Vocational schools keep asking us for a training sorting station with a conveyor, for mechatronics apprentices. We'd build about fifty a year, each to a single school's order. Every school has its own extras in mind, so they must be able to bolt M4 bits of their own onto it wherever there's room. It's a middle-priced product: cost matters, but it has to survive apprentices.

It handles one kind of block, 30 x 30 x 20 mm, acetal or aluminium, 50 g at most. One fill is at least ten blocks, released one at a time. Each block is tested for metal, then contrast, then colour. Each test has its own collecting place, a fourth takes the rest, and each place holds at least five blocks. A block should be sorted within ten seconds, and the class must be able to see what happened to it. The belt should carry half a kilo, because they'll put things on it. The syllabus wants sensors, an electric drive and compressed air on one station.

It has to fit on 900 x 450 mm of table, stay under 500 mm high and weigh no more than 15 kg. The benches have 24 V DC on a 5.5 x 2.1 mm plug (3 A, shared, so keep running draw to 25 W) and air at 3 to 6 bar in 4 mm hose. It must run alone, or from the school's PLC through a 25-pole D-sub with 24 V signals. Nothing powered may press a finger with more than 140 N, the ISO/TS 15066 figure. The emergency stop must remove power and air without relying on software, and nothing may restart until someone resets it. A teacher should be able to trim the belt with one ordinary hand tool while it runs.

## Design

## What the blocks and the classroom ask for

A block weighs 50 g at most, so moving it takes almost no force. The loads that size the structure come from misuse:

- **Blocked pusher.** Air at 6 bar on a 16 mm bore gives 201 mm² x 0.6 MPa = 121 N. That is under the 140 N finger limit even with the regulator fully open. At the 3.5 bar class setting it is 70 N.
- **Loaded belt.** 5 N of load and 1 N of belt at a friction of 0.3 need about 2 N of pull.
- **Jammed belt.** The drive's peak of 2.5 N m on a 37.5 mm drum radius is 67 N.
- **A slap on the stop button**, taken as 100 N downwards.

## One test at each exit

| Choice | Option | What it costs | Result |
|---|---|---|---|
| Testing | All three sensors at the start | About 90 mm more belt for three 30 mm sensor nuts side by side; the block must then be tracked to its exit | Rejected: needs position feedback |
| | One sensor over each exit | Three sensor arms | Chosen: the sensor that decides also says where to stop |
| Removing | Swinging arm at 45 degrees | Covers 72 mm of belt; with a 30 mm block, 102 mm per exit | Rejected: 8 mm more belt per exit than a pusher, and a pivot to build |
| | Straight air pusher | 80 mm stroke | Chosen: the belt halts and the class sees the decision |
| Storing | Sloping chute | Ten blocks are 300 mm long, about 260 mm of table at 30 degrees | Rejected |
| | Vertical magazine and pusher | 188 mm of table together | Chosen |
| Motor | In line with the drum | 58 mm plus a coupling behind the conveyor | Rejected: it would reach over the valves |
| | Under the belt | A toothed belt and a guard | Chosen |

The drums stand 375 mm apart, which is four pitches of 93.75 mm. Three bins stand in front and the fourth at the belt's end.

## Getting a block onto the belt

The magazine's bore is 31 mm, so a block has 0.5 mm of play a side. From the floor at 128 mm above the deck to the mouth at 402 mm there is 274 mm, room for thirteen blocks.

The feed pusher's top runs 0.5 mm under the second block. At full stroke the pusher has left the bore's rear, so a sheet-metal tail behind it carries the stack. Without the tail, the next block would tip down behind the pusher and jam its return.

The stroke is 50 mm and leaves the block's centre 9 mm short of the idler's crest, with no bridge plate between. The belt must therefore run during the stroke, and the feeder must do at least 200 mm/s. This saves a piece but makes the transfer depend on throttle setting.

## Getting it off again

The ejector carries the block's centre 14.5 mm past the front rail, so it tips into the bin. The gap between rail and bin is 9.75 mm, and the block's smallest side is 20 mm, so it can't fall between. Bin rims stand 2.8 mm above the belt on the closed sides. The side facing the belt is only 70 mm high.

The metal sensor hangs 11 mm over a block. Its range is 15 mm, and the pusher passes 4.2 mm below it. That range counts for a 45 mm plate, so the range on a 30 mm block must still be taken from the maker's curves. The two optical sensors sit 26 mm above the block, within their 40 mm range.

## Drives against their loads

- **Belt.** The gearmotor gives 0.5 N m at 50 rpm. Pulleys of 12 and 24 teeth make that 25 rpm and about 0.95 N m after losses, or 25 N of pull against the 2 N needed. The surface speed is 25/60 x 2π x 38.7 mm = 101 mm/s.
- **Toothed belt.** 0.5 N m on a 9.55 mm pitch radius is 52 N.
- **Drum bearings.** To pass 67 N at a friction of 0.3 over half a turn, the belt needs about 110 N on the tight side and 43 N on the slack side. That is 76 N per support. At the rear, the overhung toothed belt's peak of 2.5 N m / 19.1 mm = 131 N adds about 170 N downwards. Together that is under 200 N, light work for an 8 x 22 x 7 bearing: the self-aligning kind has a static rating of about 560 N.
- **Feeder.** Sliding the lowest of thirteen 50 g blocks out takes about 4 N at a friction of 0.3. At 3 bar the cylinder gives 60 N.
- **Ejector frame.** 121 N at 138 mm above the deck is 16.7 N m, shared by two uprights. At an upright's drilled foot, 35 x 8 mm, that is about 23 MPa.

The 2 mm perforated deck is too soft for such moments, so 6 mm aluminium braces lie under it. Per width, 6 mm of aluminium is about nine times as stiff as 2 mm of steel. Solid braces would close the deck's free holes from below, so every second one each way goes on through them. That leaves 10.5 mm of metal in every 15 mm, or about 70% of the stiffness, still six times the steel's. Holes at the full 7.5 mm pitch would leave 40%.

## Trimming the belt while it runs

Both drive supports slide 8 mm in slots. Shoulder screws with wave washers guide them and are never slackened. A jack screw in each support pushes against the side rail's end, and the belt's pull holds it there. One hexagon key from the belt's end sets tension and tracking. The fourth bin stands in front of one of the screws, so it is lifted out first. The drive bearings are self-aligning, because tracking skews the shaft.

Two places would draw a finger in: the idler, where the belt rises 1.8 mm from the magazine tube, and the drive drum, under which it runs back 2 mm above the gearmotor. A guard of folded 2 mm stainless steel closes each, 2 mm off the belt. One piece serves both ends. It hangs on a single support, because a guard across both drive supports would keep them from skewing.

## Pieces and how they are made

At fifty a year no piece earns a mould or die. Bar, section and sheet are cut to drawing, and jigs keep the hole patterns alike.

| Pieces | Material | Process |
|---|---|---|
| Deck | S235 steel, 2 mm | turret punched, folded, powder coated |
| Edge rails, magazine tube, box shells | 6063-T6 section | sawn, then drilled or milled |
| Braces | 6061-T6, 6 mm | laser cut, drilled, tapped |
| Supports, side rails, uprights, magazine foot | 6061-T6 bar | milled, drilled in jigs |
| Drums, spacers, sensor nuts | 6061-T6 bar | turned |
| Shafts | 303 stainless | turned, milled, ground |
| Bed, pusher tail, nip guards | 304 stainless | laser cut, folded |
| Pushers, magazine floor | acetal | milled |
| Bins, lids, box brackets, controller cover | 5052-H32 sheet | laser cut; folded or welded where needed |
| Sensor arms and posts | S355 steel, 5 mm | laser cut, welded |
| Drive guard | PA12 | nylon powder printing |
| Controller board | FR4 | four-layer board |

Bought in: cylinders, valves, regulator, gearmotor, belts, pulleys, bearings, sensors, buttons, I/O module and duct.

## Leads, hoses and the stop

Field leads gather in a slotted duct behind the conveyor and end in keyed plugs on one I/O module. One trunk joins that to the controller. Leads from the buttons and feeder pass under the deck through grommets. A slack loop in each button box lets it lift off with its leads on.

The stop button's two contacts each hold one relay. The relays are in series and feed the motor, the valves and an air-dump valve. They pull in again only on a fresh press of reset, without the microcontroller.

## Building and servicing it

The deck gets its studs, edge rails, feeder brace and feet first. Then come the conveyor, feeder, magazine, ejector brace, wiring and air. The ejectors are built aside, set on dowels and screwed down from below one by one. Controller, button boxes and bins follow.

Changing the conveyor belt means removing the front rail and both front supports, whose deck screws are reached from underneath. I accept that, because the belt can be trimmed without it. The idler's guard comes away with its support.

## Check against the brief

| Target | Verdict |
|---|---|
| 900 x 450 mm, under 500 mm high | Met: 788 x 405 x 420 mm |
| 15 kg | To be tested: estimated at about 14 kg |
| Ten blocks a fill | Met: thirteen |
| Five blocks a place | Met by volume: six blocks fill 30% of the space below the low side; the controller stops at six |
| Sorted in ten seconds | Met: 0.2 s to feed and 4.2 s to the belt's far end |
| Three tests, four places; sensors, electric drive and air on one station | Met in layout; sensor settings to be tested |
| Half a kilo on the belt | Met for things up to 30 mm high: 25 N of pull for 2 N. Taller ones hit the metal sensor, 31 mm above the belt. The buyer has yet to say whether they matter; if so, all three sensor arms must be made to swing clear, as the optical sensors hang only 46 mm above the belt |
| 25 W running | Met: 24 V x 0.85 A = 20.4 W; a stalled motor exceeds it until its fuse trips |
| Supply plug, air hose, PLC socket | Met as fittings; running alone and from a PLC to be tested |
| Class sees the result; survives apprentices | First met: blocks leave the belt in the open, three kinds under the sensor that decided and the rest at the end. Wear and knocks to be tested |
| 140 N on a finger | Met at the pushers: 121 N at 6 bar. The belt pulls 67 N at most, but the nips at its drums are to be tested. Supports and rails leave 1.5 mm beside the belt, so no finger gets between belt and drum. Fixed guards close the run-in at the idler and under the drive drum to 2 mm; the slit left above the first, between belt and magazine tube, is 5.3 mm at its widest below the axle, and above it the belt runs away from the tube |
| Stop without software, no self-restart | Provided in the relay circuit; to be tested |
| Belt trimmed with one tool | Met, once the fourth bin is lifted out |
| M4 extras | Met: 4.5 mm holes at 7.5 mm pitch where the deck is free, and at 15 mm above the braces, through deck and brace. Holes along a brace's edges stay closed, which makes the step there 22.5 mm at most |
| Middle price | Not costed; bought parts and workshop hours must be priced before release |

Weak spots: the transfer of the last block, which has no stack to steady it; deck sag under a slap on the stop button; and a magazine that takes only this block. The last block must be tried at 200 mm/s, and a bridge plate added if it sticks. The sag under 100 N at the stop box must be worked out, and the deck braced there if it is too much.



design.py (build123d, millimetres) builds the pieces and their assembly, and ends with product, the parts list, where each made piece names the folder of its shop programs. Part 1 of 3:

FILE: design.py
"""Training sorting station: a magazine with its feeder, a belt conveyor, three sensing ejectors and four bins on a perforated deck."""

import math
from collections import namedtuple

from build123d import *


# Threads and holes: ISO 261 coarse pitches, ISO 273 medium clearances, ISO 10642 heads
PITCH = {3: 0.5, 4: 0.7, 5: 0.8, 6: 1.0}
CLEAR = {3: 3.4, 4: 4.5, 5: 5.5}
SINK = {3: 6.8, 4: 9.1}
DRILL_POINT = 118
LEAD_IN = 0.4
PIN_D = 4  # studs and ISO 2338 dowels
PIN_HOLE, DOWEL_PLAY, DOWEL_IN, DOWEL_L = PIN_D - 0.03, 0.1, 9, 16

# The station sorts 30 mm square blocks of aluminium and acetal, and takes no other size
WORK_H = 20

# Base. Heights of all that stands on it count from the deck, its top face.
BASE_L, BASE_W, BASE_H = 788, 405, 17
PLATE_T, PLATE_R = 2, 3
FLOOR_GAP = 1
DECK = BASE_H + FLOOR_GAP
GRID, GRID_COLUMNS, GRID_ROWS, GRID_D = 7.5, 103, 50, CLEAR[4]
EDGE_LEG, EDGE_T = 15, 2
EDGE_L = BASE_L - 2 * (PLATE_T + PLATE_R)
STUD_XS, STUD_INSET = (-360, -120, 120, 360), 8.5
FOOT_D, FOOT_H = 12, DECK - PLATE_T - EDGE_T
GROMMET_HOLE, GROMMET_BORE, GROMMET_D, GROMMET_LIP = 16, 12, 19, 1.5
DECK_THREAD, DECK_CLINCH_HOLE = 12, 5.4  # M4 threads in the modules' feet, and M4 clinch nuts in the deck
BRACE_T, BRACE_R, BRACE_REACH, BRACE_MARGIN = 6, 6, 186, 20  # plates under the deck that carry the magazine's and uprights' moments
SPINE_W, SPINE_START, SPINE_END, BRACE_STUD_INSET = 64, -360, -95, 8
CLIP_W, CLIP_H, CLIP_L, CLIP_T = 16, 11.5, 12, 1  # 4.5 clear of the table

# Conveyor
CONVEYOR_X, CONVEYOR_Y = 7 * GRID, 1.5 * GRID
DRUM_SPAN, AXLE_H, CONVEYOR_GAP = 375, 82.5, 75
IDLER_X, DRIVE_X = CONVEYOR_X - DRUM_SPAN / 2, CONVEYOR_X + DRUM_SPAN / 2
BELT_W, BELT_T = 72, 1.2
DRUM_D, DRUM_L = 75, 73
DRUM_CROWN, DRUM_HOLLOW_D, DRUM_WEB, DRUM_BORE, DRUM_THREAD = 0.3, 65, 25, 10, 12
SHAFT_PLAY, SHAFT_FLAT, SHAFT_FLAT_L, SHAFT_END_PLAY = 0.04, 0.5, 8, 0.4
BEARING_BORE, BEARING_D, BEARING_W, BEARING_RACE = 8, 22, 7, 12.5  # ball bearings 608 at the idler, and self-aligning 108 at the drive
SEAT_D, SEAT_RELIEF_D, SEAT_RELIEF = BEARING_D, 17, 1  # H7: a support slides off its bearing by hand
JOURNAL_D, JOURNAL_L, SHAFT_END_D = BEARING_BORE + 0.008, BEARING_W + 1, BEARING_BORE - 0.02  # m5 under the turning inner rings
SUPPORT_W, SUPPORT_H, SUPPORT_T, AXLE_HOLE, SUPPORT_SCREWS = 75, 120, 15, 9, 8 * GRID
RAIL_H, RAIL_T = 75, 8
REBATE_L, REBATE_R, TONGUE_T, TONGUE_SCREWS, RAIL_CORNER = 22, 4, 4, 44, 4
# The belt pulls each drive support against its jack screw, which sets tension and tracking from the end while the belt runs.
# Sprung shoulder screws guide the supports in slots of the deck, and are never slackened.
TAKE_UP, JACK_H, JACK_INSET, JACK_THREAD = 8, 65, 4.75, 14
GUIDE_D, GUIDE_L, GUIDE_SLOT, SLIDE_WASHER_T = 5, 4, 5.4, 1.2
RAIL_SHOULDER = SUPPORT_W / 2 - DRUM_SPAN / 2
RAIL_START = RAIL_SHOULDER - REBATE_L + 0.5
RAIL_END = REBATE_L - RAIL_SHOULDER - TAKE_UP / 2
BED_L, BED_T, BED_R, BED_TIP_W, BED_FLANGE_L, BED_FLANGE_H = 339, 1.5, 1.5, 68, 289, 56
SPACER_D, SPACER_L, SPACER_H, SPACER_XS, SPACER_THREAD = 12, CONVEYOR_GAP - 2 * BED_T, 72, (-105, 0, 105), 12

# Belt drive: 37 mm gearmotor under the belt, HTD 5M belt of 42 teeth; the motor slides down in slots to tension it
GEARBOX_D, GEARBOX_L, MOTOR_D, MOTOR_L, MOTOR_OFFSET = 37, 26.5, 33, 31, 7
MOTOR_BOSS_D, MOTOR_BOSS_L, MOTOR_SHAFT_D, MOTOR_SHAFT_L, MOTOR_PCD, MOTOR_RECESS = 12, 6, 6, 22, 31, 9
MOTOR_RECESS_D, MOTOR_PILOT_D, MOTOR_TRAVEL, MOTOR_WASHER_T = GEARBOX_D + 0.5, MOTOR_BOSS_D + 0.2, 2.4, 0.5
TOOTH_PITCH, SMALL_TEETH, LARGE_TEETH, PITCH_LINE, PULLEY_CENTRES = 5, 12, 24, 0.57, 59.2
MOTOR_H = AXLE_H - PULLEY_CENTRES
PULLEY_GAP, PULLEY_HUB_L, PULLEY_FACE, PULLEY_FLANGE, PULLEY_SCREW_L = 1, 6, 10.5, 1, 5
DRIVE_BELT_W, DRIVE_BELT_T = 9, 1.7
GUARD_R, GUARD_DEPTH, GUARD_WALL, GUARD_SILL, GUARD_CORNER = 23.5, 23, 2, 1, 5
GUARD_EAR_D, GUARD_EAR_T, GUARD_SCREWS, GUARD_SCREW_H = 10, 3, 59, 38

# Nip guards under the idler and, turned round, under the drive drum. Each hangs on one support, so that the drive supports can skew.
NIP_T, NIP_R, NIP_W, NIP_GAP, NIP_START, NIP_TOP = 2, 2, CONVEYOR_GAP - 2, 2, 5, 66.5
NIP_EAR_L, NIP_EAR_H, NIP_SCREW_HS = 15.5, 17, (48.5, 57.5)  # the ear ends below the jack screw's hole

# Cylinder units: feeder and ejectors
AXIS_H = 138
UPRIGHT_W, UPRIGHT_H, UPRIGHT_T, UPRIGHT_SPAN, UPRIGHT_SCREWS = 35, 158, 8, 11 * GRID, 3 * GRID
BARREL_D, BARREL_L, REAR_OVERHANG, UPRIGHT_BORE = 22, 119, 18.5, 22.1
BORE_D, ROD_D, HEAD_L, PISTON_L, EJECT_STROKE, FEED_STROKE = 16, 6, 11, 12, 80, 50
FRONT_HEAD_AT = HEAD_L + PISTON_L + EJECT_STROKE
PORTS_AT, PORT_FACE, PORT_THREAD = (6, BARREL_L - 6.5), 10, 4.5  # M5 ports
CUP_L, CUP_ROOT, CUP_SQUEEZE, MAGNET_L, MAGNET_ROOT, BUSH_D, BUSH_L = 2.5, 11, 0.16, 3, 9, 8, 8
PUSHER, PUSHER_AT, PUSHER_EDGE = 20, 128.5, 1
FEED_PUSHER_W, FEED_PUSHER_H = 23, WORK_H - 1
FEED_PUSHER_L, ROD_THREAD, ROD_NUT_T = 26, 12, 3  # the nose stays in the magazine's window
TAIL_L, TAIL_T, TAIL_GAP, TAIL_ROOT, TAIL_FOOT, TAIL_HOLE = 22, 1.2, 16.5, 5.5, 7, ROD_D + 0.2  # carries the stack while the pusher is out
TAIL_TOP = FEED_PUSHER_H / 2 - 0.1
THROTTLE_OUTLET_H, THROTTLE_OUTLET_L, FEED_PORT_ANGLE = 17, 16, 20
REED_D, REED_PLAY, REED_L, REED_RADIUS, REED_ANGLE, REED_SCREW_L = 4, 0.1, 25, 14, 55, 6  # each switch slides along the barrel to its switching point
REED_SIDE, REED_DROP = REED_RADIUS * math.cos(math.radians(REED_ANGLE)), REED_RADIUS * math.sin(math.radians(REED_ANGLE))
FEED_X, FEED_Y = -46 * GRID, GRID
EJECTOR_Y, EJECTOR_XS = 23.5 * GRID, [CONVEYOR_X + 12.5 * GRID * k for k in (-1, 0, 1)]

# Sensors over the belt
ARM_L, ARM_T, ARM_RISE, ARM_SLOT = 115, 5, 25, 18.5
ARM_LAP, ARM_NOTCH, ARM_R, ARM_SCREWS, ARM_SCREW_H = 13, 5, 2, 26, UPRIGHT_H - 4
SENSOR_D, SENSOR_PITCH, SENSOR_L, SENSOR_NECK_L, SENSOR_BELOW = 18, 1, 32, 13, 16
INDUCTIVE_GAP, INDUCTIVE_CAP_L = 11, 10  # the inductive sensor reaches down to this gap over a block, and a pusher passes 4 under it
RING_D, RING_T = 30, 3.5
ARM_Y, ARM_TOP = EJECTOR_Y - UPRIGHT_SPAN - UPRIGHT_T / 2, UPRIGHT_H + ARM_RISE
INDUCTIVE_BELOW = ARM_TOP - (AXLE_H + DRUM_D / 2 + BELT_T + WORK_H + INDUCTIVE_GAP)
INDUCTIVE_L = SENSOR_L - SENSOR_BELOW + INDUCTIVE_BELOW

# Magazine
MAGAZINE_X, MAGAZINE, MAGAZINE_WALL, MAGAZINE_R, MAGAZINE_H = -193, 35, 2, 2, 402
MAGAZINE_BORE = MAGAZINE - 2 * MAGAZINE_WALL
EXIT_H, EXIT_SILL, WINDOW_R = 25, 126, 2
ENTRY_W, ENTRY_H, ENTRY_SILL = FEED_PUSHER_W + 1.5, FEED_PUSHER_H + 2.5, AXIS_H - FEED_PUSHER_H / 2 - 0.75
MOUTH_LEAD_IN, MOUTH_DEPTH, MOUTH_R = 1.7, 5, 1.5
BLOCK, BLOCK_CORNER, BLOCK_SCREWS, BLOCK_SCREW_H = MAGAZINE_BORE - 0.4, 2, 19, 10
MAGAZINE_FOOT_H, MAGAZINE_FLOOR_H, MAGAZINE_SCREWS, MAGAZINE_DOWELS = 40, 20, 18, 18
FLOOR_TOP = AXIS_H - FEED_PUSHER_H / 2 - 0.5
PROBE_D, PROBE_PITCH, PROBE_L, PROBE_SUNK, PROBE_X = 5, 0.5, 36, 0.2, -6  # looks at the lowest block through the rear wall

# Bins
BIN_W, BIN_D, BIN_H, BIN_T, BIN_R = 78, 76, 124, 2, 2
BIN_BACK_H, BIN_PINS, BIN_PIN_Y = 70, 5.5 * GRID, -10  # pins off the middle and off the grid: a bin seats one way only
BIN_PIN_PLACES = [(-BIN_PINS / 2, BIN_PIN_Y), (BIN_PINS / 2, BIN_PIN_Y)]
BIN_X, BIN_Y, BIN_PITCH, END_BIN_X, END_BIN_Y = 51.5, -82, 102.5, 327, 8

# Button boxes; panel holes to IEC 60947-5-1
BOX, BOX_H, BOX_T, BOX_R, BOX_XS, BOX_Y = 75, 79, 2, 3, (-327, -237.5), -119
BOX_SCREW_Y, BOX_SCREW_H = 16, 13.5
BRACKET_W, BRACKET_H, BRACKET_PLAY, BRACKET_SCREW, CLINCH_HOLE, BOX_GROMMET_Y = 28, 22, 0.1, 23, 4.2, -14
BUTTON_PITCH, BUTTON_HOLE, BEZEL_D, BEZEL_H, CAP_D = 35, 16.2, 22, 10, 16
STOP_HOLE, COLLAR_D, COLLAR_H, MUSHROOM_D, MUSHROOM_H = 22.3, 31, 11, 32, 26
BUTTON_THREAD, BUTTON_DEPTH, BUTTON_TRAVEL, STOP_THREAD, STOP_DEPTH, STOP_TRAVEL = 16, 26, 2, 22, 32, 4
BUTTON_NOTCH, STOP_NOTCH = (1.7, 17.9), (3.2, 24.1)  # key notches: width, and height with the hole
TAB_W, TAB_T, TAB_L, TAB_PITCH, TAB_ROWS, SWITCH_PLUG_L = 2.8, 0.5, 5, 4, 6, 11

# Controller
COVER_X, COVER_Y, COVER_L, COVER_W, COVER_H, COVER_T, COVER_R = -299, 17 * GRID, 120, 80, 26, 1.5, 1.5
VENTS, VENT_W, VENT_L, VENT_H = 13, 3.5, 12.5, 12.5
COVER_SEAM, COVER_FOOT, COVER_SCREWS, COVER_SCREW_Y = 0.3, 15, 12 * GRID, 6.5 * GRID
NOTCH_W, NOTCH_H, INLET_HOLE = 62, 16, 10
BOARD_X, BOARD_Y, BOARD_L, BOARD_W, BOARD_T, BOARD_R, BOARD_H = -306, COVER_Y, 98, 74, 1.6, 2, 4
BOARD_HOLE, BOARD_HOLES = 3.2, [(x, y) for x in (-44, 31) for y in (-32, 32)]
INLET_X, INLET_W, INLET_L, INLET_H, INLET_AXIS = -30, 9, 14.5, 11, 6.5  # 5.5 x 2.1 barrel jack
INLET_PIN_D, INLET_PINS = 1.6, [(INLET_X + x, BOARD_W / 2 - y) for x, y in ((0, 12.7), (0, 6.7), (-4.7, 9.7))]
DSUB_W, DSUB_H, DSUB_DEPTH, DSUB_SCREWS, DSUB_INSET, DSUB_PLAY = 53, 12.5, 9.6, 47.1, 4.94, 0.5  # D-sub 25 socket for a PLC, IEC 60807-3
DSUB_HOLES = [(DSUB_INSET - BOARD_L / 2, -DSUB_SCREWS / 2), (DSUB_INSET - BOARD_L / 2, DSUB_SCREWS / 2)]
Connector = namedtuple("Connector", "width depth height y")
TRUNK, VALVE_LINE, MOTOR_LINE = Connector(26, 9.6, 6, 17), Connector(14, 7.6, 5, -22), Connector(7.5, 11.5, 6, -9)  # JST PHD, PH and XH
FIELD_LINE = Connector(10, 8, 6, 0)
SOCKET_WALL, PLUG_IN, PLUG_OUT, FIELD_PLUG_OUT, PLUG_GRIP = 0.6, 5, 4, 10, 0.04

# Wiring and air behind the conveyor
DUCT_START, DUCT_Y, DUCT_W, DUCT_H, DUCT_T, DUCT_SLOTS, SLOT_PITCH, SLOT_W, SLOT_SILL = -205, 15.5 * GRID, 25, 30, 1.2, 29, 12.5, 6, 4
DUCT_L, DUCT_SCREW_XS = DUCT_SLOTS * SLOT_PITCH, (-26 * GRID, -3 * GRID, 18 * GRID)
SLOT_XS = [DUCT_START + SLOT_PITCH * (k + 0.5) for k in range(DUCT_SLOTS)]
DIN_W, DIN_H, DIN_BASE, DIN_T, DIN_SCREWS = 35, 7.5, 27, 1, 12.5 * GRID  # top-hat rail to EN 60715
MODULE_X, MODULE_Y, MODULE_L, MODULE_W, MODULE_H, MODULE_WAYS = SLOT_XS[5], 22.5 * GRID, 122, 42, 30, 9
MODULE_ROWS, TRUNK_SOCKET_H = ((-2.5, -12), (2.5, 10)), 14  # two staggered rows of sockets in its top
MANIFOLD_X, MANIFOLD_Y, MANIFOLD_L, MANIFOLD_W, MANIFOLD_H, MANIFOLD_SCREWS = 28 * GRID, 19.5 * GRID, 54, 62, 19, 6 * GRID
VALVE_W, VALVE_H, VALVE_PITCH, VALVE_PORTS_H, FITTING_D, FITTING_L, VALVE_SOCKET_Y = 10, 24, 10.5, (5, 14), 8, 7, -24
REGULATOR_X, REGULATOR_Y, REGULATOR, REGULATOR_PORT_H = 25 * GRID, 12.5 * GRID, 27, 66  # its foot stands behind the path of the rear drive support
REGULATOR_SHEET, REGULATOR_SCREWS, REGULATOR_SCREW_Y, DRAIN_H, GAUGE_D = 2, 2 * GRID, -3 * GRID, 24, 26
HOSE_D, LEAD_D, MOTOR_LEAD_D, VALVE_LEAD_D, TRUNK_D = 4, 2.5, 3.5, 4, 6
FEED_GROMMET, MAIN_GROMMET, HOSE_GROMMET = (-37 * GRID, 7.5 * GRID), (-29.5 * GRID, 16 * GRID), (14 * GRID, 21.5 * GRID)

UP, DOWN, LEFT, RIGHT, FRONT, REAR = (0, 0, 1), (0, 0, -1), (-1, 0, 0), (1, 0, 0), (0, -1, 0), (0, 1, 0)
ON_FLOOR, UNDER = (Align.CENTER, Align.CENTER, Align.MIN), (Align.CENTER, Align.CENTER, Align.MAX)


def pair(span):
    return (-span / 2, span / 2)


def facing(at, way):
    """A place whose z axis points along way."""
    return Plane(origin=at, z_dir=way).location


# Places on the deck
FEED_UPRIGHTS = [Location((FEED_X + run, FEED_Y, DECK), -90) for run in (0, UPRIGHT_SPAN)]
REAR_UPRIGHTS = [Location((x, EJECTOR_Y, DECK)) for x in EJECTOR_XS]
ARM_UPRIGHTS = [Location((x, EJECTOR_Y - UPRIGHT_SPAN, DECK)) for x in EJECTOR_XS]
BINS = [*(Location((BIN_X + k * BIN_PITCH, BIN_Y, DECK)) for k in (-1, 0, 1)), Location((END_BIN_X, END_BIN_Y, DECK), 90)]
BOXES = [Location((x, BOX_Y, DECK), turn) for x, turn in zip(BOX_XS, (90, 0))]  # the screws of each look away from the other
BRACKET_HOLES = [(BRACKET_SCREW, BOX_SCREW_Y), (-BOX_SCREW_Y, BRACKET_SCREW)]


def on_deck(places, points):
    return [tuple((place * Pos(*at)).position)[:2] for place in places for at in points]


EDGE_STUDS = [(x, y) for x in STUD_XS for y in pair(BASE_W - 2 * STUD_INSET)]
BRACE_STUDS = [(MAGAZINE_X, BRACE_STUD_INSET - BRACE_REACH), (SPINE_END - BRACE_STUD_INSET, FEED_Y)]
MIDDLE_FEET = [(CONVEYOR_X + x, CONVEYOR_Y) for x in pair(36 * GRID)]
IDLER_SCREWS, DRIVE_SLOTS = ([(at + x, CONVEYOR_Y + y) for x in pair(SUPPORT_SCREWS) for y in pair(CONVEYOR_GAP + SUPPORT_T)] for at in (IDLER_X, DRIVE_X))
FEEDER_FEET, EJECTOR_FEET = (on_deck(places, [(x, 0) for x in pair(UPRIGHT_SCREWS)]) for places in (FEED_UPRIGHTS, REAR_UPRIGHTS + ARM_UPRIGHTS))
MAGAZINE_FEET = [(MAGAZINE_X, FEED_Y + y) for y in pair(MAGAZINE_SCREWS)]
MAGAZINE_PINS = [(MAGAZINE_X + x, FEED_Y) for x in pair(MAGAZINE_DOWELS)]
FEEDER_PINS, EJECTOR_PINS = (on_deck(places, [(0, 0)]) for places in (FEED_UPRIGHTS, REAR_UPRIGHTS + ARM_UPRIGHTS))
DOWELS = MAGAZINE_PINS + FEEDER_PINS + EJECTOR_PINS
MANIFOLD_FEET = [(MANIFOLD_X, MANIFOLD_Y + y) for y in pair(MANIFOLD_SCREWS)]
CLINCHED_SCREWS = [  # from above into clinch nuts: x, y and the thickness under the head
    *((x, y, BOX_T) for x, y in on_deck(BOXES, BRACKET_HOLES)),
    *((COVER_X + x, COVER_Y + COVER_SCREW_Y, COVER_T) for x in pair(COVER_SCREWS)),
    (MODULE_X + DIN_SCREWS / 2, MODULE_Y, DIN_T),
    *((REGULATOR_X + x, REGULATOR_Y + REGULATOR_SCREW_Y, REGULATOR_SHEET) for x in pair(REGULATOR_SCREWS)),
]
BRACED_SCREWS = [(MODULE_X - DIN_SCREWS / 2, MODULE_Y, DIN_T), *((x, DUCT_Y, DUCT_T) for x in DUCT_SCREW_XS)]  # from above into the braces
BIN_HOLES = on_deck(BINS, BIN_PIN_PLACES)
STANDOFFS = [(BOARD_X + x, BOARD_Y + y) for x, y in BOARD_HOLES]
GROMMETS = [*on_deck(BOXES, [(0, BOX_GROMMET_Y)]), FEED_GROMMET, MAIN_GROMMET, HOSE_GROMMET]
DECK_HOLES = {  # by diameter; each takes the place of the grid holes that it touches
    GRID_D: [*IDLER_SCREWS, *FEEDER_FEET, *EJECTOR_FEET, *MAGAZINE_FEET, *DOWELS, *MANIFOLD_FEET, *MIDDLE_FEET, *BIN_HOLES, *(p[:2] for p in BRACED_SCREWS)],
    PIN_D: EDGE_STUDS + BRACE_STUDS,
    CLINCH_HOLE: STANDOFFS,
    DECK_CLINCH_HOLE: [p[:2] for p in CLINCHED_SCREWS],
    GROMMET_HOLE: GROMMETS,
}


def grid_holes():
    """The centres of the deck's grid holes, by column and row."""
    others = [(p, d) for d, points in DECK_HOLES.items() for p in points] + [((x + run, y), GUIDE_SLOT) for x, y in DRIVE_SLOTS for run in (0, *pair(TAKE_UP))]
    grid = {(i, j): (GRID * (i - (GRID_COLUMNS - 1) / 2), GRID * (j - (GRID_ROWS - 1) / 2)) for i in range(GRID_COLUMNS) for j in range(GRID_ROWS)}
    return {key: at for key, at in grid.items() if all(math.dist(at, p) >= (GRID_D + d) / 2 + PLATE_T for p, d in others)}


# Features that many pieces share
Drilled = namedtuple("Drilled", "at way d depth tap tap_depth pitch sink reamed", defaults=(0, 0, 0, 0, False))


def tapped(at, way, size, depth, pitch=None):
    """A blind thread; its core hole goes three pitches deeper."""
    pitch = pitch or PITCH[size]
    return Drilled(at, way, size - pitch, depth + 3 * pitch, size, depth, pitch)


def tapped_through(at, way, size, wall, pitch=None):
    pitch = pitch or PITCH[size]
    return Drilled(at, way, size - pitch, wall + 4 * pitch, size, wall + 2 * pitch, pitch)


def clearance(at, way, size, wall, sunk=False):
    return Drilled(at, way, CLEAR[size], wall + 0.5, sink=SINK[size] if sunk else 0)


def dowel_hole(x, y):
    """Reamed in a module's foot; the dowel is pressed in."""
    return Drilled((x, y, 0), UP, PIN_HOLE, DOWEL_IN + 1, reamed=True)


def half_section(*points):
    """Half the section of a round piece, as radius and height."""
    with BuildSketch(Plane.XZ) as section:
        with BuildLine():
            Polyline(*points, close=True)
        make_face()
    return section.sketch


def folded_section(plane, corners, thickness, radius):
    """The section of folded sheet whose middle line runs through corners."""
    with BuildSketch(plane) as section:
        with BuildLine():
            FilletPolyline(*corners, radius=radius + thickness / 2)
        trace(line_width=thickness)
    return section.sketch


def drill(holes):
    """Cuts drilled, tapped and countersunk holes into the piece that is being built."""
    for hole in holes:
        r = hole.d / 2
        if hole.tap:
            mouth = [(hole.tap / 2, -1), (hole.tap / 2, hole.tap_depth), (r, hole.tap_depth)]
        elif hole.sink:
            mouth = [(hole.sink / 2, -1), (hole.sink / 2, 0), (r, hole.sink / 2 - r)]
        else:
            mouth = [(r, -1)]
        place = facing(hole.at, hole.way)
        section = half_section((0, -1), *mouth, (r, hole.depth), (0, hole.depth + r / math.tan(math.radians(DRILL_POINT / 2))))
        revolve(place * section, Axis(hole.at, hole.way), mode=Mode.SUBTRACT)


def sleeve(bore, outside, length):
    with BuildPart() as part:
        Cylinder(outside / 2, length, align=ON_FLOOR)
        Hole(bore / 2)
    return part.part


# Base
def make_base_plate():
    """Perforated deck with both ends folded down; the origin is the middle of its top face."""
    x, bend = BASE_L / 2 - PLATE_T / 2, PLATE_R + PLATE_T
    holes = [(at, GRID_D) for at in grid_holes().values()] + [(at, d) for d, points in DECK_HOLES.items() for at in points]
    with BuildSketch() as slots:
        with Locations(*DRIVE_SLOTS):
            SlotCenterToCenter(TAKE_UP, GUIDE_SLOT)
    deck = Face(Wire.make_rect(EDGE_L, BASE_W), [Wire.make_circle(d / 2, Plane((*at, 0))) for at, d in holes] + list(slots.wires()))
    with BuildPart() as ends:
        extrude(folded_section(Plane.XZ, [(x - bend, -PLATE_T / 2), (x, -PLATE_T / 2), (x, -BASE_H)], PLATE_T, PLATE_R), BASE_W / 2, both=True)
        mirror(about=Plane.YZ)
    with BuildPart() as plate:
        extrude(deck, PLATE_T, dir=DOWN, clean=False)
        add(ends.part)
    return plate.part


EDGE_HOLES = [clearance((x, STUD_INSET, 0), UP, 4, EDGE_T) for x in STUD_XS]


def make_edge_rail():
    """Angle under a long edge of the deck; the origin is on its heel."""
    with BuildPart() as rail:
        with BuildSketch(Plane.YZ):
            Polygon((0, 0), (EDGE_LEG, 0), (EDGE_LEG, EDGE_T), (EDGE_T, EDGE_T), (EDGE_T, EDGE_LEG), (0, EDGE_LEG), align=None)  # angle section
        extrude(amount=EDGE_L / 2, both=True)
        drill(EDGE_HOLES)
    return rail.part


def brace_holes(screws, dowels, threads):
    return [
        *(clearance((x, y, 0), DOWN, 4, BRACE_T) for x, y in screws),
        *(Drilled((x, y, 0), DOWN, PIN_D + DOWEL_PLAY, BRACE_T + 0.5, sink=PIN_D + DOWEL_PLAY + 2 * LEAD_IN) for x, y in dowels),
        *(tapped_through((x, y, 0), DOWN, 4, BRACE_T) for x, y, _ in threads),
    ]


ARM_EDGES, SPINE_EDGES = [MAGAZINE_X + x for x in pair(MAGAZINE)], [FEED_Y + y for y in pair(SPINE_W)]
FEEDER_BRACE = [
    (SPINE_START, SPINE_EDGES[0]), (ARM_EDGES[0], SPINE_EDGES[0]), (ARM_EDGES[0], -BRACE_REACH), (ARM_EDGES[1], -BRACE_REACH),
    (ARM_EDGES[1], SPINE_EDGES[0]), (SPINE_END, SPINE_EDGES[0]), (SPINE_END, SPINE_EDGES[1]), (ARM_EDGES[1], SPINE_EDGES[1]),
    (ARM_EDGES[1], BRACE_REACH), (ARM_EDGES[0], BRACE_REACH), (ARM_EDGES[0], SPINE_EDGES[1]), (SPINE_START, SPINE_EDGES[1]),
]
EJECTOR_BRACE = [
    (EJECTOR_XS[0] - BRACE_MARGIN, ARM_Y - UPRIGHT_T), (EJECTOR_XS[-1] + BRACE_MARGIN, ARM_Y - UPRIGHT_T),
    (EJECTOR_XS[-1] + BRACE_MARGIN, BRACE_REACH), (EJECTOR_XS[0] - BRACE_MARGIN, BRACE_REACH),
]
FEEDER_BRACE_HOLES = brace_holes(FEEDER_FEET + MAGAZINE_FEET + BRACE_STUDS, FEEDER_PINS + MAGAZINE_PINS, BRACED_SCREWS[:2])
EJECTOR_BRACE_HOLES = brace_holes(EJECTOR_FEET, EJECTOR_PINS, BRACED_SCREWS[2:])
GROMMET_WINDOW = GROMMET_D + 7


def open_holes(areas):
    """Every second free hole of the deck each way, where one of a brace's areas takes it whole."""
    edge = GRID_D / 2 + PLATE_T
    points = [at for (i, j), at in grid_holes().items() if i % 2 == 0 and j % 2 == 0]
    return [(x, y) for x, y in points if any(a + edge <= x <= b - edge and c + edge <= y <= d - edge for (a, b), (c, d) in areas)]


def brace(outline, holes, areas, windows=()):
    """Plate that lies against the deck's underside, z = 0, and counts x and y as the deck does."""
    with BuildPart() as plate:
        with BuildSketch() as shape:
            Polygon(*outline, align=None)
            fillet(shape.vertices(), BRACE_R)
            with Locations(*open_holes(areas)):
                Circle(GRID_D / 2, mode=Mode.SUBTRACT)
            for at in windows:
                with Locations(at):
                    Circle(GROMMET_WINDOW / 2, mode=Mode.SUBTRACT)
        extrude(amount=BRACE_T, dir=DOWN)
        drill(holes)
    return plate.part


def make_feeder_brace():
    return brace(FEEDER_BRACE, FEEDER_BRACE_HOLES, [((SPINE_START, SPINE_END), SPINE_EDGES), (ARM_EDGES, pair(2 * BRACE_REACH))])


def make_ejector_brace():
    return brace(EJECTOR_BRACE, EJECTOR_BRACE_HOLES, [tuple(zip(EJECTOR_BRACE[0], EJECTOR_BRACE[2]))], [HOSE_GROMMET])


def make_cable_clip():
    """Hangs under z = 0; what it holds runs along x."""
    with BuildPart() as clip:
        Box(CLIP_L, CLIP_W, CLIP_H, align=UNDER)
        with Locations((0, 0, -CLIP_T)):
            Box(CLIP_L, CLIP_W - 2 * CLIP_T, CLIP_H - 2 * CLIP_T, align=UNDER, mode=Mode.SUBTRACT)
    return clip.part


def make_foot():
    with BuildPart() as foot:
        Cylinder(FOOT_D / 2, FOOT_H, align=UNDER)
        fillet(foot.edges().sort_by(Axis.Z)[0], 1.5)
        Hole(2, 8)
    return foot.part


def make_grommet():
    r, lip, waist = GROMMET_BORE / 2, GROMMET_D / 2, GROMMET_HOLE / 2
    with BuildPart() as grommet:
        revolve(half_section((r, GROMMET_LIP), (lip, GROMMET_LIP), (lip, 0), (waist, 0), (waist, -PLATE_T), (lip, -PLATE_T), (lip, -PLATE_T - GROMMET_LIP), (r, -PLATE_T - GROMMET_LIP)))
    return grommet.part


# Conveyor. Supports and rails have their inner face at y = 0; side is 1 at the rear and -1 at the front.
MOTOR_SCREWS = [(-MOTOR_OFFSET + MOTOR_PCD / 2 * math.cos(math.radians(a)), MOTOR_PCD / 2 * math.sin(math.radians(a))) for a in (60, 120, 240, 300)]
TONGUE_HOLES = [(SUPPORT_W / 2 - REBATE_L / 2, AXLE_H + z) for z in pair(TONGUE_SCREWS)]


def support_foot_holes(side):
    return [tapped((x, side * SUPPORT_T / 2, 0), UP, 4, DECK_THREAD) for x in pair(SUPPORT_SCREWS)]


def jack_holes(side):
    """The jack screw's thread opens into the rebate; a key reaches it from the outer edge."""
    y, shoulder = side * JACK_INSET, REBATE_L - SUPPORT_W / 2
    return [Drilled((SUPPORT_W / 2, y, JACK_H), LEFT, CLEAR[5], SUPPORT_W - REBATE_L - JACK_THREAD), tapped_through((shoulder, y, JACK_H), RIGHT, 5, JACK_THREAD)]


def tongue_threads(side):
    return [tapped((x, side * TONGUE_T, z), (0, side, 0), 4, 7.2)._replace(depth=8.5) for x, z in TONGUE_HOLES]


GUARD_THREADS = [tapped((x, SUPPORT_T, GUARD_SCREW_H), FRONT, 3, 6) for x in pair(GUARD_SCREWS)]


def nip_threads(side):
    """In the outer end of the front idler support, side -1, and of the rear drive support, side 1."""
    return [tapped((side * SUPPORT_W / 2, side * SUPPORT_T / 2, z), (-side, 0, 0), 3, 7) for z in NIP_SCREW_HS]


def support(side, inboard, rebate_depth):
    """Bearing block with a rebate for the side rail at its inboard edge."""
    inner_face = Plane(origin=(0, 0, 0), x_dir=RIGHT, z_dir=FRONT)
    with BuildPart() as block:
        Box(SUPPORT_W, SUPPORT_T, SUPPORT_H, align=(Align.CENTER, Align.MIN, Align.MIN))
        with BuildSketch(inner_face):
            with Locations((inboard * SUPPORT_W / 2, SUPPORT_H)):
                RectangleRounded(2 * REBATE_L, 2 * RAIL_H, REBATE_R)
        extrude(amount=-rebate_depth, mode=Mode.SUBTRACT)
        with Locations(inner_face.location * Pos(0, AXLE_H)):
            CounterBoreHole(SEAT_RELIEF_D / 2, SEAT_D / 2, BEARING_W, BEARING_W + SEAT_RELIEF)  # seat for an 8 x 22 x 7 bearing
            CounterSinkHole(AXLE_HOLE / 2, SEAT_D / 2 + LEAD_IN, counter_sink_angle=90)
        if side < 0:
            mirror(about=Plane.XZ, mode=Mode.REPLACE)
        drill(support_foot_holes(side))
    return block.part


def idler_support(side):
    with BuildPart() as block:
        add(support(side, 1, TONGUE_T))
        drill(tongue_threads(side))
    return block.part


def make_front_idler_support():
    with BuildPart() as block:
        add(idler_support(-1))
        drill(nip_threads(-1))
    return block.part


def make_rear_idler_support():
    return idler_support(1)


def make_front_drive_support():
    with BuildPart() as block:
        add(support(-1, -1, RAIL_T))
        drill(jack_holes(-1))
    return block.part


def make_rear_drive_support():
    with BuildPart() as block:
        add(support(1, -1, RAIL_T))
        with BuildSketch(Plane.XZ):
            with Locations((-MOTOR_OFFSET, MOTOR_H)):
                SlotCenterToCenter(MOTOR_TRAVEL, MOTOR_RECESS_D, rotation=90)
        extrude(amount=-MOTOR_RECESS, mode=Mode.SUBTRACT)
        with BuildSketch(Plane.XZ):
            with Locations((0, MOTOR_H)):
                SlotCenterToCenter(MOTOR_TRAVEL, MOTOR_PILOT_D, rotation=90)
                with Locations(*MOTOR_SCREWS):
                    SlotCenterToCenter(MOTOR_TRAVEL, CLEAR[3], rotation=90)
        extrude(amount=-SUPPORT_T, mode=Mode.SUBTRACT)
        drill(jack_holes(1) + GUARD_THREADS + nip_threads(1))
    return block.part


def spacer_holes(side):
    return [clearance((x, side * RAIL_T, SPACER_H), (0, -side, 0), 4, RAIL_T, sunk=True) for x in SPACER_XS]


def tongue_holes(side):
    return [clearance((x - DRUM_SPAN / 2, 0, z), (0, side, 0), 4, TONGUE_T, sunk=True) for x, z in TONGUE_HOLES]


def side_rail(side):
    """Its tongue is screwed to the idler support; the drive support slides on its plain end."""
    with BuildPart() as rail:
        with BuildSketch(Plane.XZ) as outline:
            with Locations((RAIL_START, SUPPORT_H)):
                Rectangle(RAIL_END - RAIL_START, RAIL_H, align=(Align.MIN, Align.MAX))
            chamfer(outline.vertices().group_by(Axis.Y)[0], RAIL_CORNER)
        extrude(amount=-RAIL_T)
        with Locations((RAIL_SHOULDER, TONGUE_T, 0)):
            Box(REBATE_L, RAIL_T, SUPPORT_H, align=(Align.MAX, Align.MIN, Align.MIN), mode=Mode.SUBTRACT)
        if side < 0:
            mirror(about=Plane.XZ, mode=Mode.REPLACE)
        drill(spacer_holes(side) + tongue_holes(side))
    return rail.part


def make_front_rail():
    return side_rail(-1)


def make_rear_rail():
    return side_rail(1)


def make_bed():
    """Channel on which the belt slides; the origin is the middle of its top face."""
    y, z = (CONVEYOR_GAP - BED_T) / 2, -BED_T / 2
    with BuildPart() as bed:
        extrude(folded_section(Plane.YZ, [(-y, -BED_FLANGE_H), (-y, z), (y, z), (y, -BED_FLANGE_H)], BED_T, BED_R), BED_FLANGE_L / 2, both=True)
        Box(BED_L, BED_TIP_W, BED_T, align=UNDER)
        with Locations(*(facing((x, 0, SPACER_H - SUPPORT_H), REAR) for x in SPACER_XS)):
            Hole(CLEAR[4] / 2)
    return bed.part


SPACER_THREADS = [tapped((0, 0, side * SPACER_L / 2), (0, 0, -side), 4, SPACER_THREAD) for side in (-1, 1)]


def make_spacer():
    with BuildPart() as spacer:
        Cylinder(SPACER_D / 2, SPACER_L)
        chamfer(spacer.edges().filter_by(GeomType.CIRCLE), LEAD_IN)
        drill(SPACER_THREADS)
    return spacer.part


DRUM_KEY_WAY = (DRUM_D - DRUM_BORE) / 2 - DRUM_THREAD
DRUM_HOLES = [Drilled((DRUM_D / 2, 0, 0), LEFT, CLEAR[5], DRUM_KEY_WAY), tapped_through((DRUM_D / 2 - DRUM_KEY_WAY, 0, 0), LEFT, 5, DRUM_THREAD + 1)]


def make_drum():
    """Crowned drum, hollow at both ends, with a set screw in its web."""
    r, rim, end, hollow, web, bore = DRUM_D / 2, (DRUM_D - DRUM_CROWN) / 2, DRUM_L / 2, DRUM_HOLLOW_D / 2, DRUM_WEB / 2, DRUM_BORE / 2
    half = [(r, web), (rim, end - LEAD_IN), (rim - LEAD_IN, end), (hollow + LEAD_IN, end), (hollow, end - LEAD_IN), (hollow, web), (bore + LEAD_IN, web), (bore, web - LEAD_IN)]
    with BuildPart() as drum:
        revolve(half_section(*half, *((x, -z) for x, z in reversed(half))))
        drill(DRUM_HOLES)
    return drum.part


SHAFT_D, SHAFT_SHOULDER = DRUM_BORE - SHAFT_PLAY, (CONVEYOR_GAP - SHAFT_END_PLAY) / 2
SHAFT_END = CONVEYOR_GAP / 2 + SUPPORT_T
PULLEY_L = PULLEY_HUB_L + PULLEY_FACE + 2 * PULLEY_FLANGE
DRIVE_SHAFT_END, PULLEY_SCREW_AT = SHAFT_END + PULLEY_GAP + PULLEY_L, SHAFT_END + PULLEY_GAP + PULLEY_HUB_L / 2


def shaft(rear_end, flats):
    """Journals for 8 x 22 x 7 bearings at both ends, and a flat under each set screw."""
    with BuildPart() as part:
        Cylinder(SHAFT_D / 2, 2 * SHAFT_SHOULDER)
        with Locations((0, 0, -SHAFT_END)):
            Cylinder(SHAFT_END_D / 2, SHAFT_END + rear_end, align=ON_FLOOR)
        rims = part.edges().filter_by(GeomType.CIRCLE)
        chamfer([e for e in rims if e.radius > BEARING_BORE / 2 + 0.1 or abs(e.center().Z) > SHAFT_SHOULDER + 1], LEAD_IN)
        Cylinder(JOURNAL_D / 2, 2 * (SHAFT_SHOULDER + JOURNAL_L))
        with Locations(*((d / 2 - SHAFT_FLAT, 0, z) for d, z in flats)):
            Box(2, SHAFT_D, SHAFT_FLAT_L, align=(Align.MIN, Align.CENTER, Align.CENTER), mode=Mode.SUBTRACT)
    return part.part


IDLER_FLATS, DRIVE_FLATS = [(SHAFT_D, 0)], [(SHAFT_D, 0), (BEARING_BORE, PULLEY_SCREW_AT)]


def make_idler_shaft():
    return shaft(SHAFT_END, IDLER_FLATS)


def make_drive_shaft():
    return shaft(DRIVE_SHAFT_END, DRIVE_FLATS)


def make_inner_ring():
    return sleeve(BEARING_BORE, BEARING_RACE, BEARING_W)


def make_outer_ring():
    with BuildPart() as ring:
        Cylinder(BEARING_D / 2, BEARING_W, align=ON_FLOOR)
        chamfer(ring.edges().filter_by(GeomType.CIRCLE), 0.3)
        Hole(BEARING_RACE / 2 + 0.05)
    return ring.part


def band(radii, span, thickness, width):
    """An endless belt round two wheels that lie on the x axis, the first at the origin."""
    lean = math.asin((radii[0] - radii[1]) / span)
    with BuildPart() as belt:
        with BuildSketch():
            for grow, mode in ((thickness, Mode.ADD), (0, Mode.SUBTRACT)):
                a, b = (Vector(x + (r + grow) * math.sin(lean), (r + grow) * math.cos(lean)) for x, r in zip((0, span), radii))
                with BuildLine():
                    ThreePointArc(a, (-radii[0] - grow, 0), (a.X, -a.Y))
                    Line((a.X, -a.Y), (b.X, -b.Y))
                    ThreePointArc((b.X, -b.Y), (span + radii[1] + grow, 0), b)
                    Line(b, a)
                make_face(mode=mode)
        extrude(amount=width / 2, both=True)
    return belt.part


def make_conveyor_belt():
    return band((DRUM_D / 2, DRUM_D / 2), DRUM_SPAN, BELT_T, BELT_W)


def tip_radius(teeth):
    return teeth * TOOTH_PITCH / math.tau - PITCH_LINE


def make_drive_belt():
    return band((tip_radius(LARGE_TEETH), tip_radius(SMALL_TEETH)), PULLEY_CENTRES, DRIVE_BELT_T, DRIVE_BELT_W)


def pulley_hub_r(bore):
    return bore / 2 + PULLEY_SCREW_L


def pulley(teeth, bore, flanged):
    """HTD 5M pulley; the hub's end is at z = 0."""
    r = tip_radius(teeth)
    with BuildPart() as wheel:
        with BuildSketch(Plane.XY.offset(PULLEY_HUB_L)):
            Circle(r)
            with PolarLocations(r - 0.6, teeth):
                Circle(1.55, mode=Mode.SUBTRACT)
        extrude(amount=PULLEY_L - PULLEY_HUB_L)
        Cylinder(pulley_hub_r(bore), PULLEY_HUB_L, align=ON_FLOOR)
        if flanged:
            with Locations((0, 0, PULLEY_HUB_L), (0, 0, PULLEY_L - PULLEY_FLANGE)):
                Cylinder(r + 2.5, PULLEY_FLANGE, align=ON_FLOOR)
        Hole(bore / 2 + 0.01)
        with Locations(facing((pulley_hub_r(bore), 0, PULLEY_HUB_L / 2), RIGHT)):
            Hole(1.5, PULLEY_SCREW_L + 1)
    return wheel.part


def make_large_pulley():
    return pulley(LARGE_TEETH, BEARING_BORE, flanged=False)  # the slackened belt slips off it


def make_small_pulley():
    return pulley(SMALL_TEETH, MOTOR_SHAFT_D, flanged=True)


def plug_room(line, grow=0):
    """The section of a plug, with the rib that keys it."""
    w, h = line.width - 2 * SOCKET_WALL + grow, line.height - 3 * SOCKET_WALL + grow
    with BuildSketch() as section:
        Rectangle(w, h)
        with Locations((w / 4, h / 2)):
            Rectangle(1.2, SOCKET_WALL)
    return section.sketch


def sink_socket(place, line):
    """Cuts the keyed room for a plug into the piece that is being built."""
    extrude(place * plug_room(line), -PLUG_IN, mode=Mode.SUBTRACT)


MOTOR_SOCKET = Location((-MOTOR_OFFSET, 0, -GEARBOX_L - MOTOR_L), (180, 0, 0))


def make_gearmotor():
    """Gearbox and motor; the origin is on the output shaft, in the mounting face."""
    with BuildPart() as motor:
        with Locations((-MOTOR_OFFSET, 0, 0)):
            Cylinder(GEARBOX_D / 2, GEARBOX_L, align=UNDER)
            Cylinder(MOTOR_D / 2, GEARBOX_L + MOTOR_L, align=UNDER)
        Cylinder(MOTOR_BOSS_D / 2, MOTOR_BOSS_L, align=ON_FLOOR)
        r = MOTOR_SHAFT_D / 2 + 0.02
        revolve(half_section((0, -8.1), (r + 2, -8.1), (r + 2, -3.9), (r, -3.9), (r, MOTOR_BOSS_L), (0, MOTOR_BOSS_L)), mode=Mode.SUBTRACT)
        with Locations(*MOTOR_SCREWS):
            Hole(1.5, 5)
        sink_socket(MOTOR_SOCKET, MOTOR_LINE)
    return motor.part


def make_motor_shaft():
    r = MOTOR_SHAFT_D / 2
    with BuildPart() as part:
        revolve(half_section((0, -8), (r + 1.5, -8), (r + 1.5, -4), (r, -4), (r, MOTOR_SHAFT_L), (0, MOTOR_SHAFT_L)))
        with Locations((r - SHAFT_FLAT, 0, MOTOR_BOSS_L + 1)):
            Box(1, MOTOR_SHAFT_D, MOTOR_SHAFT_L, align=(Align.MIN, Align.CENTER, Align.MIN), mode=Mode.SUBTRACT)
    return part.part


def guard_outline(inset):
    """Round about the drum's shaft, and square round the motor's screws."""
    with BuildSketch() as outline:
        with Locations((0, AXLE_H)):
            Circle(GUARD_R - inset)
            Rectangle(2 * (GUARD_R - inset), AXLE_H - GUARD_SILL - inset, align=(Align.CENTER, Align.MAX))
        fillet(outline.vertices().group_by(Axis.Y)[0], GUARD_CORNER - inset)
    return outline.sketch


def make_nip_guard():
    """Folded sheet under and outside a drum; the origin is on the deck under the drum's middle, and x points out of the conveyor."""
    x, z = (SUPPORT_W + NIP_T) / 2, AXLE_H - DRUM_D / 2 - BELT_T - NIP_GAP - NIP_T / 2
    with BuildPart() as guard:
        extrude(folded_section(Plane.XZ, [(NIP_START, z), (x, z), (x, NIP_TOP)], NIP_T, NIP_R), NIP_W / 2, both=True)
        with Locations((x, NIP_W / 2, sum(NIP_SCREW_HS) / 2)):
            Box(NIP_T, NIP_EAR_L, NIP_EAR_H, align=(Align.CENTER, Align.MIN, Align.CENTER))
        drill([clearance((SUPPORT_W / 2, (CONVEYOR_GAP + SUPPORT_T) / 2, h), RIGHT, 3, NIP_T) for h in NIP_SCREW_HS])
    return guard.part


def make_drive_guard():
    """Cover over the toothed belt; its rim is at z = 0, and y counts from the deck."""
    with BuildPart() as guard:
        extrude(guard_outline(0), GUARD_DEPTH)
        fillet(guard.edges().group_by(Axis.Z)[-1], GUARD_WALL)
        with BuildSketch():
            with Locations((0, GUARD_SCREW_H)):
                SlotCenterToCenter(GUARD_SCREWS, GUARD_EAR_D)
        extrude(amount=GUARD_EAR_T)
        extrude(guard_outline(GUARD_WALL), GUARD_DEPTH - GUARD_WALL, mode=Mode.SUBTRACT)
        with Locations(*((x, GUARD_SCREW_H) for x in pair(GUARD_SCREWS))):
            Hole(CLEAR[3] / 2)
    return guard.part


# Cylinder units
REED_HOLE = Drilled((-REED_SIDE, UPRIGHT_T / 2, AXIS_H - REED_DROP), FRONT, REED_D + REED_PLAY, UPRIGHT_T + 0.5)
UPRIGHT_EDGE_HOLES = [
    *(tapped((x, 0, 0), UP, 4, DECK_THREAD) for x in pair(UPRIGHT_SCREWS)),
    dowel_hole(0, 0),
    tapped_through((0, 0, UPRIGHT_H), DOWN, 4, UPRIGHT_H - AXIS_H - UPRIGHT_BORE / 2),
    tapped_through((-UPRIGHT_W / 2, 0, AXIS_H - REED_DROP), RIGHT, 3, UPRIGHT_W / 2 - REED_SIDE - REED_HOLE.d / 2),
]
ARM_HOLES = [clearance((x, UPRIGHT_T / 2, ARM_SCREW_H), FRONT, 3, UPRIGHT_T) for x in pair(ARM_SCREWS)]


def make_upright():
    """Stands on a dowel, and holds a cylinder's barrel and a reed switch, each under a set screw."""
    with BuildPart() as upright:
        Box(UPRIGHT_W, UPRIGHT_T, UPRIGHT_H, align=ON_FLOOR)
        with Locations(facing((0, UPRIGHT_T / 2, AXIS_H), REAR)):
            CounterSinkHole(UPRIGHT_BORE / 2, UPRIGHT_BORE / 2 + LEAD_IN, counter_sink_angle=90)
        drill([*UPRIGHT_EDGE_HOLES, REED_HOLE])
    return upright.part


def make_arm_upright():
    with BuildPart() as upright:
        add(make_upright())
        drill(ARM_HOLES)
    return upright.part


def cut_port(z):
    """A spot-faced M5 port on the +x side, and its passage toward the axis."""
    with Locations(facing((BARREL_D / 2, 0, z), RIGHT)):
        CounterBoreHole(2.5, 4.75, BARREL_D / 2 - PORT_FACE, BARREL_D / 2 - PORT_FACE + PORT_THREAD + 0.5)


def air_passage(start, end):
    """A bore along the axis, from under a port to the piston's room."""
    with Locations((PORT_FACE - PORT_THREAD + 0.3, 0, start)):
        Cylinder(1, end - start, align=ON_FLOOR, mode=Mode.SUBTRACT)


HEAD_SPIGOT = 4


def make_barrel():
    """Tube with its rear head. In all of a cylinder's parts z runs along the rod from the rear end."""
    r, end = BARREL_D / 2, FRONT_HEAD_AT + HEAD_SPIGOT
    with BuildPart() as barrel:
        revolve(half_section((0, 0), (r - 1, 0), (r, 1), (r, end), (BORE_D / 2, end), (BORE_D / 2, HEAD_L), (0, HEAD_L)))
        cut_port(PORTS_AT[0])
        air_passage(PORTS_AT[0], HEAD_L)
    return barrel.part


BUSH_AT, ROD_SEAL_AT = BARREL_L - BUSH_L, BARREL_L - BUSH_L - CUP_L


def make_front_head():
    r, free, shoulder = BARREL_D / 2, ROD_D / 2 + 0.3, FRONT_HEAD_AT + HEAD_SPIGOT
    with BuildPart() as head:
        revolve(half_section((free, FRONT_HEAD_AT), (BORE_D / 2, FRONT_HEAD_AT), (BORE_D / 2, shoulder), (r, shoulder), (r, BARREL_L - 1), (r - 1, BARREL_L),
                             (BUSH_D / 2, BARREL_L), (BUSH_D / 2, ROD_SEAL_AT), (free, ROD_SEAL_AT)))
        cut_port(PORTS_AT[1])
        air_passage(FRONT_HEAD_AT, PORTS_AT[1])
    return head.part


def make_rod_bush():
    return sleeve(ROD_D + 0.04, BUSH_D, BUSH_L)


def cup(inside, outside):
    """U-cup seal that opens toward -z; its lips are drawn as they stand before they are squeezed."""
    a, b = inside / 2, outside / 2
    flare, lip = (b - a) * CUP_SQUEEZE / 2, (b - a) * 0.3
    with BuildPart() as seal:
        revolve(half_section((a, CUP_L), (a - flare, CUP_L / 2), (a - flare, 0), (a + lip, 0), ((a + b) / 2, CUP_L / 3), (b - lip, 0), (b + flare, 0), (b + flare, CUP_L / 2), (b, CUP_L)))
    return seal.part


def make_rod_seal():
    return cup(ROD_D, BUSH_D)


def make_piston_seal():
    return cup(CUP_ROOT, BORE_D)


def make_piston_magnet():
    return sleeve(MAGNET_ROOT, BORE_D - 1, MAGNET_L)


CUPS_AT = (HEAD_L + 1, HEAD_L + PISTON_L - 1 - CUP_L)
MAGNET_AT, ROD_END = HEAD_L + (PISTON_L - MAGNET_L) / 2, PUSHER_AT + ROD_THREAD
STOP_TUBE_L = EJECT_STROKE - FEED_STROKE


def make_piston_rod():
    with BuildPart() as rod:
        with Locations((0, 0, HEAD_L)):
            Cylinder(BORE_D / 2 - 0.05, PISTON_L, align=ON_FLOOR)
        for z, root, length in (*((z, CUP_ROOT, CUP_L) for z in CUPS_AT), (MAGNET_AT, MAGNET_ROOT, MAGNET_L)):
            revolve(half_section((root / 2, z), (BORE_D / 2, z), (BORE_D / 2, z + length), (root / 2, z + length)), mode=Mode.SUBTRACT)
        with Locations((0, 0, HEAD_L)):
            Cylinder(ROD_D / 2, ROD_END - HEAD_L, align=ON_FLOOR)
        chamfer(rod.edges().sort_by(Axis.Z)[-1], 0.5)
    return rod.part


def make_stop_tube():
    """Shortens the feeder's stroke, and carries a second magnet to the front switch."""
    a, b, root, z = ROD_D / 2, BORE_D / 2 - 0.5, MAGNET_ROOT / 2, MAGNET_AT + STOP_TUBE_L - HEAD_L - PISTON_L
    with BuildPart() as tube:
        revolve(half_section((a, 0), (b, 0), (b, z), (root, z), (root, z + MAGNET_L), (b, z + MAGNET_L), (b, STOP_TUBE_L), (a, STOP_TUBE_L)))
    return tube.part

def make_flow_control():
    """Banjo throttle; the M5 stem points to -z and the push-in outlet to +x."""
    with BuildPart() as valve:
        with BuildSketch():
            RegularPolygon(4, 6, major_radius=False)
        extrude(amount=THROTTLE_OUTLET_H - 5)
        Cylinder(2.5, PORT_THREAD - 0.5, align=UNDER)
        with Locations((0, 0, THROTTLE_OUTLET_H)):
            Cylinder(4.5, 10)
            Cylinder(1.5, 9, align=ON_FLOOR)
        with Locations((0, 0, THROTTLE_OUTLET_H + 8)):
            Cylinder(3, 3, align=ON_FLOOR)
        with Locations(facing((THROTTLE_OUTLET_L, 0, THROTTLE_OUTLET_H), RIGHT)):
            Cylinder(FITTING_D / 2, THROTTLE_OUTLET_L, align=UNDER)
            CounterBoreHole(1, HOSE_D / 2, 8, THROTTLE_OUTLET_L)
        with Locations(facing((0, 0, -PORT_THREAD), DOWN)):
            Hole(1.2, PORT_THREAD + THROTTLE_OUTLET_H + 1.5)
    return valve.part


def make_reed_switch():
    """Its contact is at the origin, and its lead at the +z end."""
    with BuildPart() as switch:
        Cylinder(REED_D / 2, REED_L)
        chamfer(switch.edges().filter_by(GeomType.CIRCLE), LEAD_IN)
    return switch.part


def make_magazine_sensor():
    with BuildPart() as barrel:
        Cylinder(PROBE_D / 2, PROBE_L, align=ON_FLOOR)
        chamfer(barrel.edges().filter_by(GeomType.CIRCLE), LEAD_IN)
    return barrel.part


PUSHER_THREAD = tapped((0, 0, 0), UP, ROD_D, ROD_THREAD + 2)._replace(depth=ROD_THREAD + 4)


def pusher(width, height, length):
    """The origin is the middle of the rear face."""
    with BuildPart() as block:
        Box(width, height, length, align=ON_FLOOR)
        chamfer(block.edges().filter_by(Axis.Z), PUSHER_EDGE)
        chamfer(block.edges().group_by(Axis.Z)[0], PUSHER_EDGE)
        drill([PUSHER_THREAD])
    return block.part


def make_eject_pusher():
    return pusher(PUSHER, PUSHER, PUSHER)


def make_feed_pusher():
    return pusher(FEED_PUSHER_W, FEED_PUSHER_H, FEED_PUSHER_L)


def make_pusher_tail():
    """Fork that the rod nut clamps to the feed pusher's rear face, z = 0; at rest its prongs lie astride the cylinder's head."""
    y, z = TAIL_TOP - TAIL_T / 2, -TAIL_T / 2
    with BuildPart() as tail:
        extrude(folded_section(Plane.YZ, [(-TAIL_FOOT, z), (y, z), (y, -TAIL_L)], TAIL_T, TAIL_T), FEED_PUSHER_W / 2, both=True)
        with Locations((0, TAIL_ROOT)):
            Box(TAIL_GAP, FEED_PUSHER_H, TAIL_L, align=(Align.CENTER, Align.MIN, Align.MAX), mode=Mode.SUBTRACT)
        Hole(TAIL_HOLE / 2)
    return tail.part


POST_FOOT, POST_TOP = UPRIGHT_H - ARM_LAP, ARM_TOP - ARM_T
ARM_THREADS = [tapped_through((x, 0, ARM_SCREW_H), FRONT, 3, ARM_T) for x in pair(ARM_SCREWS)]


def make_sensor_arm():
    """Slotted loop, welded to the post's prongs; the origin is where its top meets the upright's face."""
    bow = ARM_L - UPRIGHT_W / 2
    with BuildPart() as arm:
        with BuildSketch():
            Rectangle(UPRIGHT_W, bow, align=(Align.CENTER, Align.MAX))
            with Locations((0, -bow)):
                Circle(UPRIGHT_W / 2)
            SlotCenterToCenter(2 * bow, ARM_SLOT, rotation=90, mode=Mode.SUBTRACT)
        extrude(amount=ARM_T, dir=DOWN)
    return arm.part


def make_arm_post():
    """Two prongs on a bridge that is notched over the barrel; y = 0 is the upright's face, and z counts from the deck."""
    with BuildPart() as post:
        with BuildSketch(Plane.XZ):
            with Locations((0, POST_FOOT)):
                Rectangle(UPRIGHT_W, POST_TOP - POST_FOOT, align=(Align.CENTER, Align.MIN))
                RectangleRounded(ARM_SLOT, 2 * ARM_NOTCH, ARM_R, mode=Mode.SUBTRACT)
            with Locations((0, POST_TOP)):
                RectangleRounded(ARM_SLOT, 2 * (POST_TOP - UPRIGHT_H), ARM_R, mode=Mode.SUBTRACT)
        extrude(amount=ARM_T)
        drill(ARM_THREADS)
    return post.part


def make_sensor_nut():
    """Knurled ring with an M18 x 1 thread (IEC 60947-5-2 barrel); two of them clamp a sensor on its arm."""
    with BuildPart() as ring:
        Cylinder(RING_D / 2, RING_T, align=ON_FLOOR)
        chamfer(ring.edges().filter_by(GeomType.CIRCLE), LEAD_IN)
        Hole(SENSOR_D / 2)
    return ring.part


def make_sorting_sensor():
    r, top = SENSOR_D / 2, SENSOR_L
    with BuildPart() as sensor:
        revolve(half_section((0, 0), (r - 0.5, 0), (r, 0.5), (r, top - 0.5), (r - 0.5, top), (5, top), (4.5, top + 4), (2.6, top + 7), (2.2, top + SENSOR_NECK_L), (0, top + SENSOR_NECK_L)))
        with Locations(*((x, 0, top) for x in pair(SENSOR_D - 4.5))):
            Hole(1.2, 1.5)  # lamp and trimmer
    return sensor.part


def make_inductive_sensor():
    """As the others above its arm, with a longer barrel that ends in a plain cap."""
    with BuildPart() as sensor:
        with Locations((0, 0, INDUCTIVE_L - SENSOR_L)):
            add(make_sorting_sensor())
        with Locations((0, 0, INDUCTIVE_CAP_L)):
            Cylinder(SENSOR_D / 2, SENSOR_L / 2, align=ON_FLOOR)
        Cylinder(SENSOR_D / 2 - SENSOR_PITCH, INDUCTIVE_CAP_L, align=ON_FLOOR)
    return sensor.part


# Magazine
BLOCK_SHIFT = (MAGAZINE_BORE - BLOCK) / 2
BLOCK_LEVELS = (0, FLOOR_TOP - MAGAZINE_FLOOR_H)
TUBE_HOLES = [clearance((x, MAGAZINE / 2, z + BLOCK_SCREW_H), FRONT, 3, MAGAZINE_WALL) for z in BLOCK_LEVELS for x in pair(BLOCK_SCREWS)]
BLOCK_THREADS = [tapped((x, BLOCK / 2, BLOCK_SCREW_H), FRONT, 3, 7) for x in pair(BLOCK_SCREWS)]
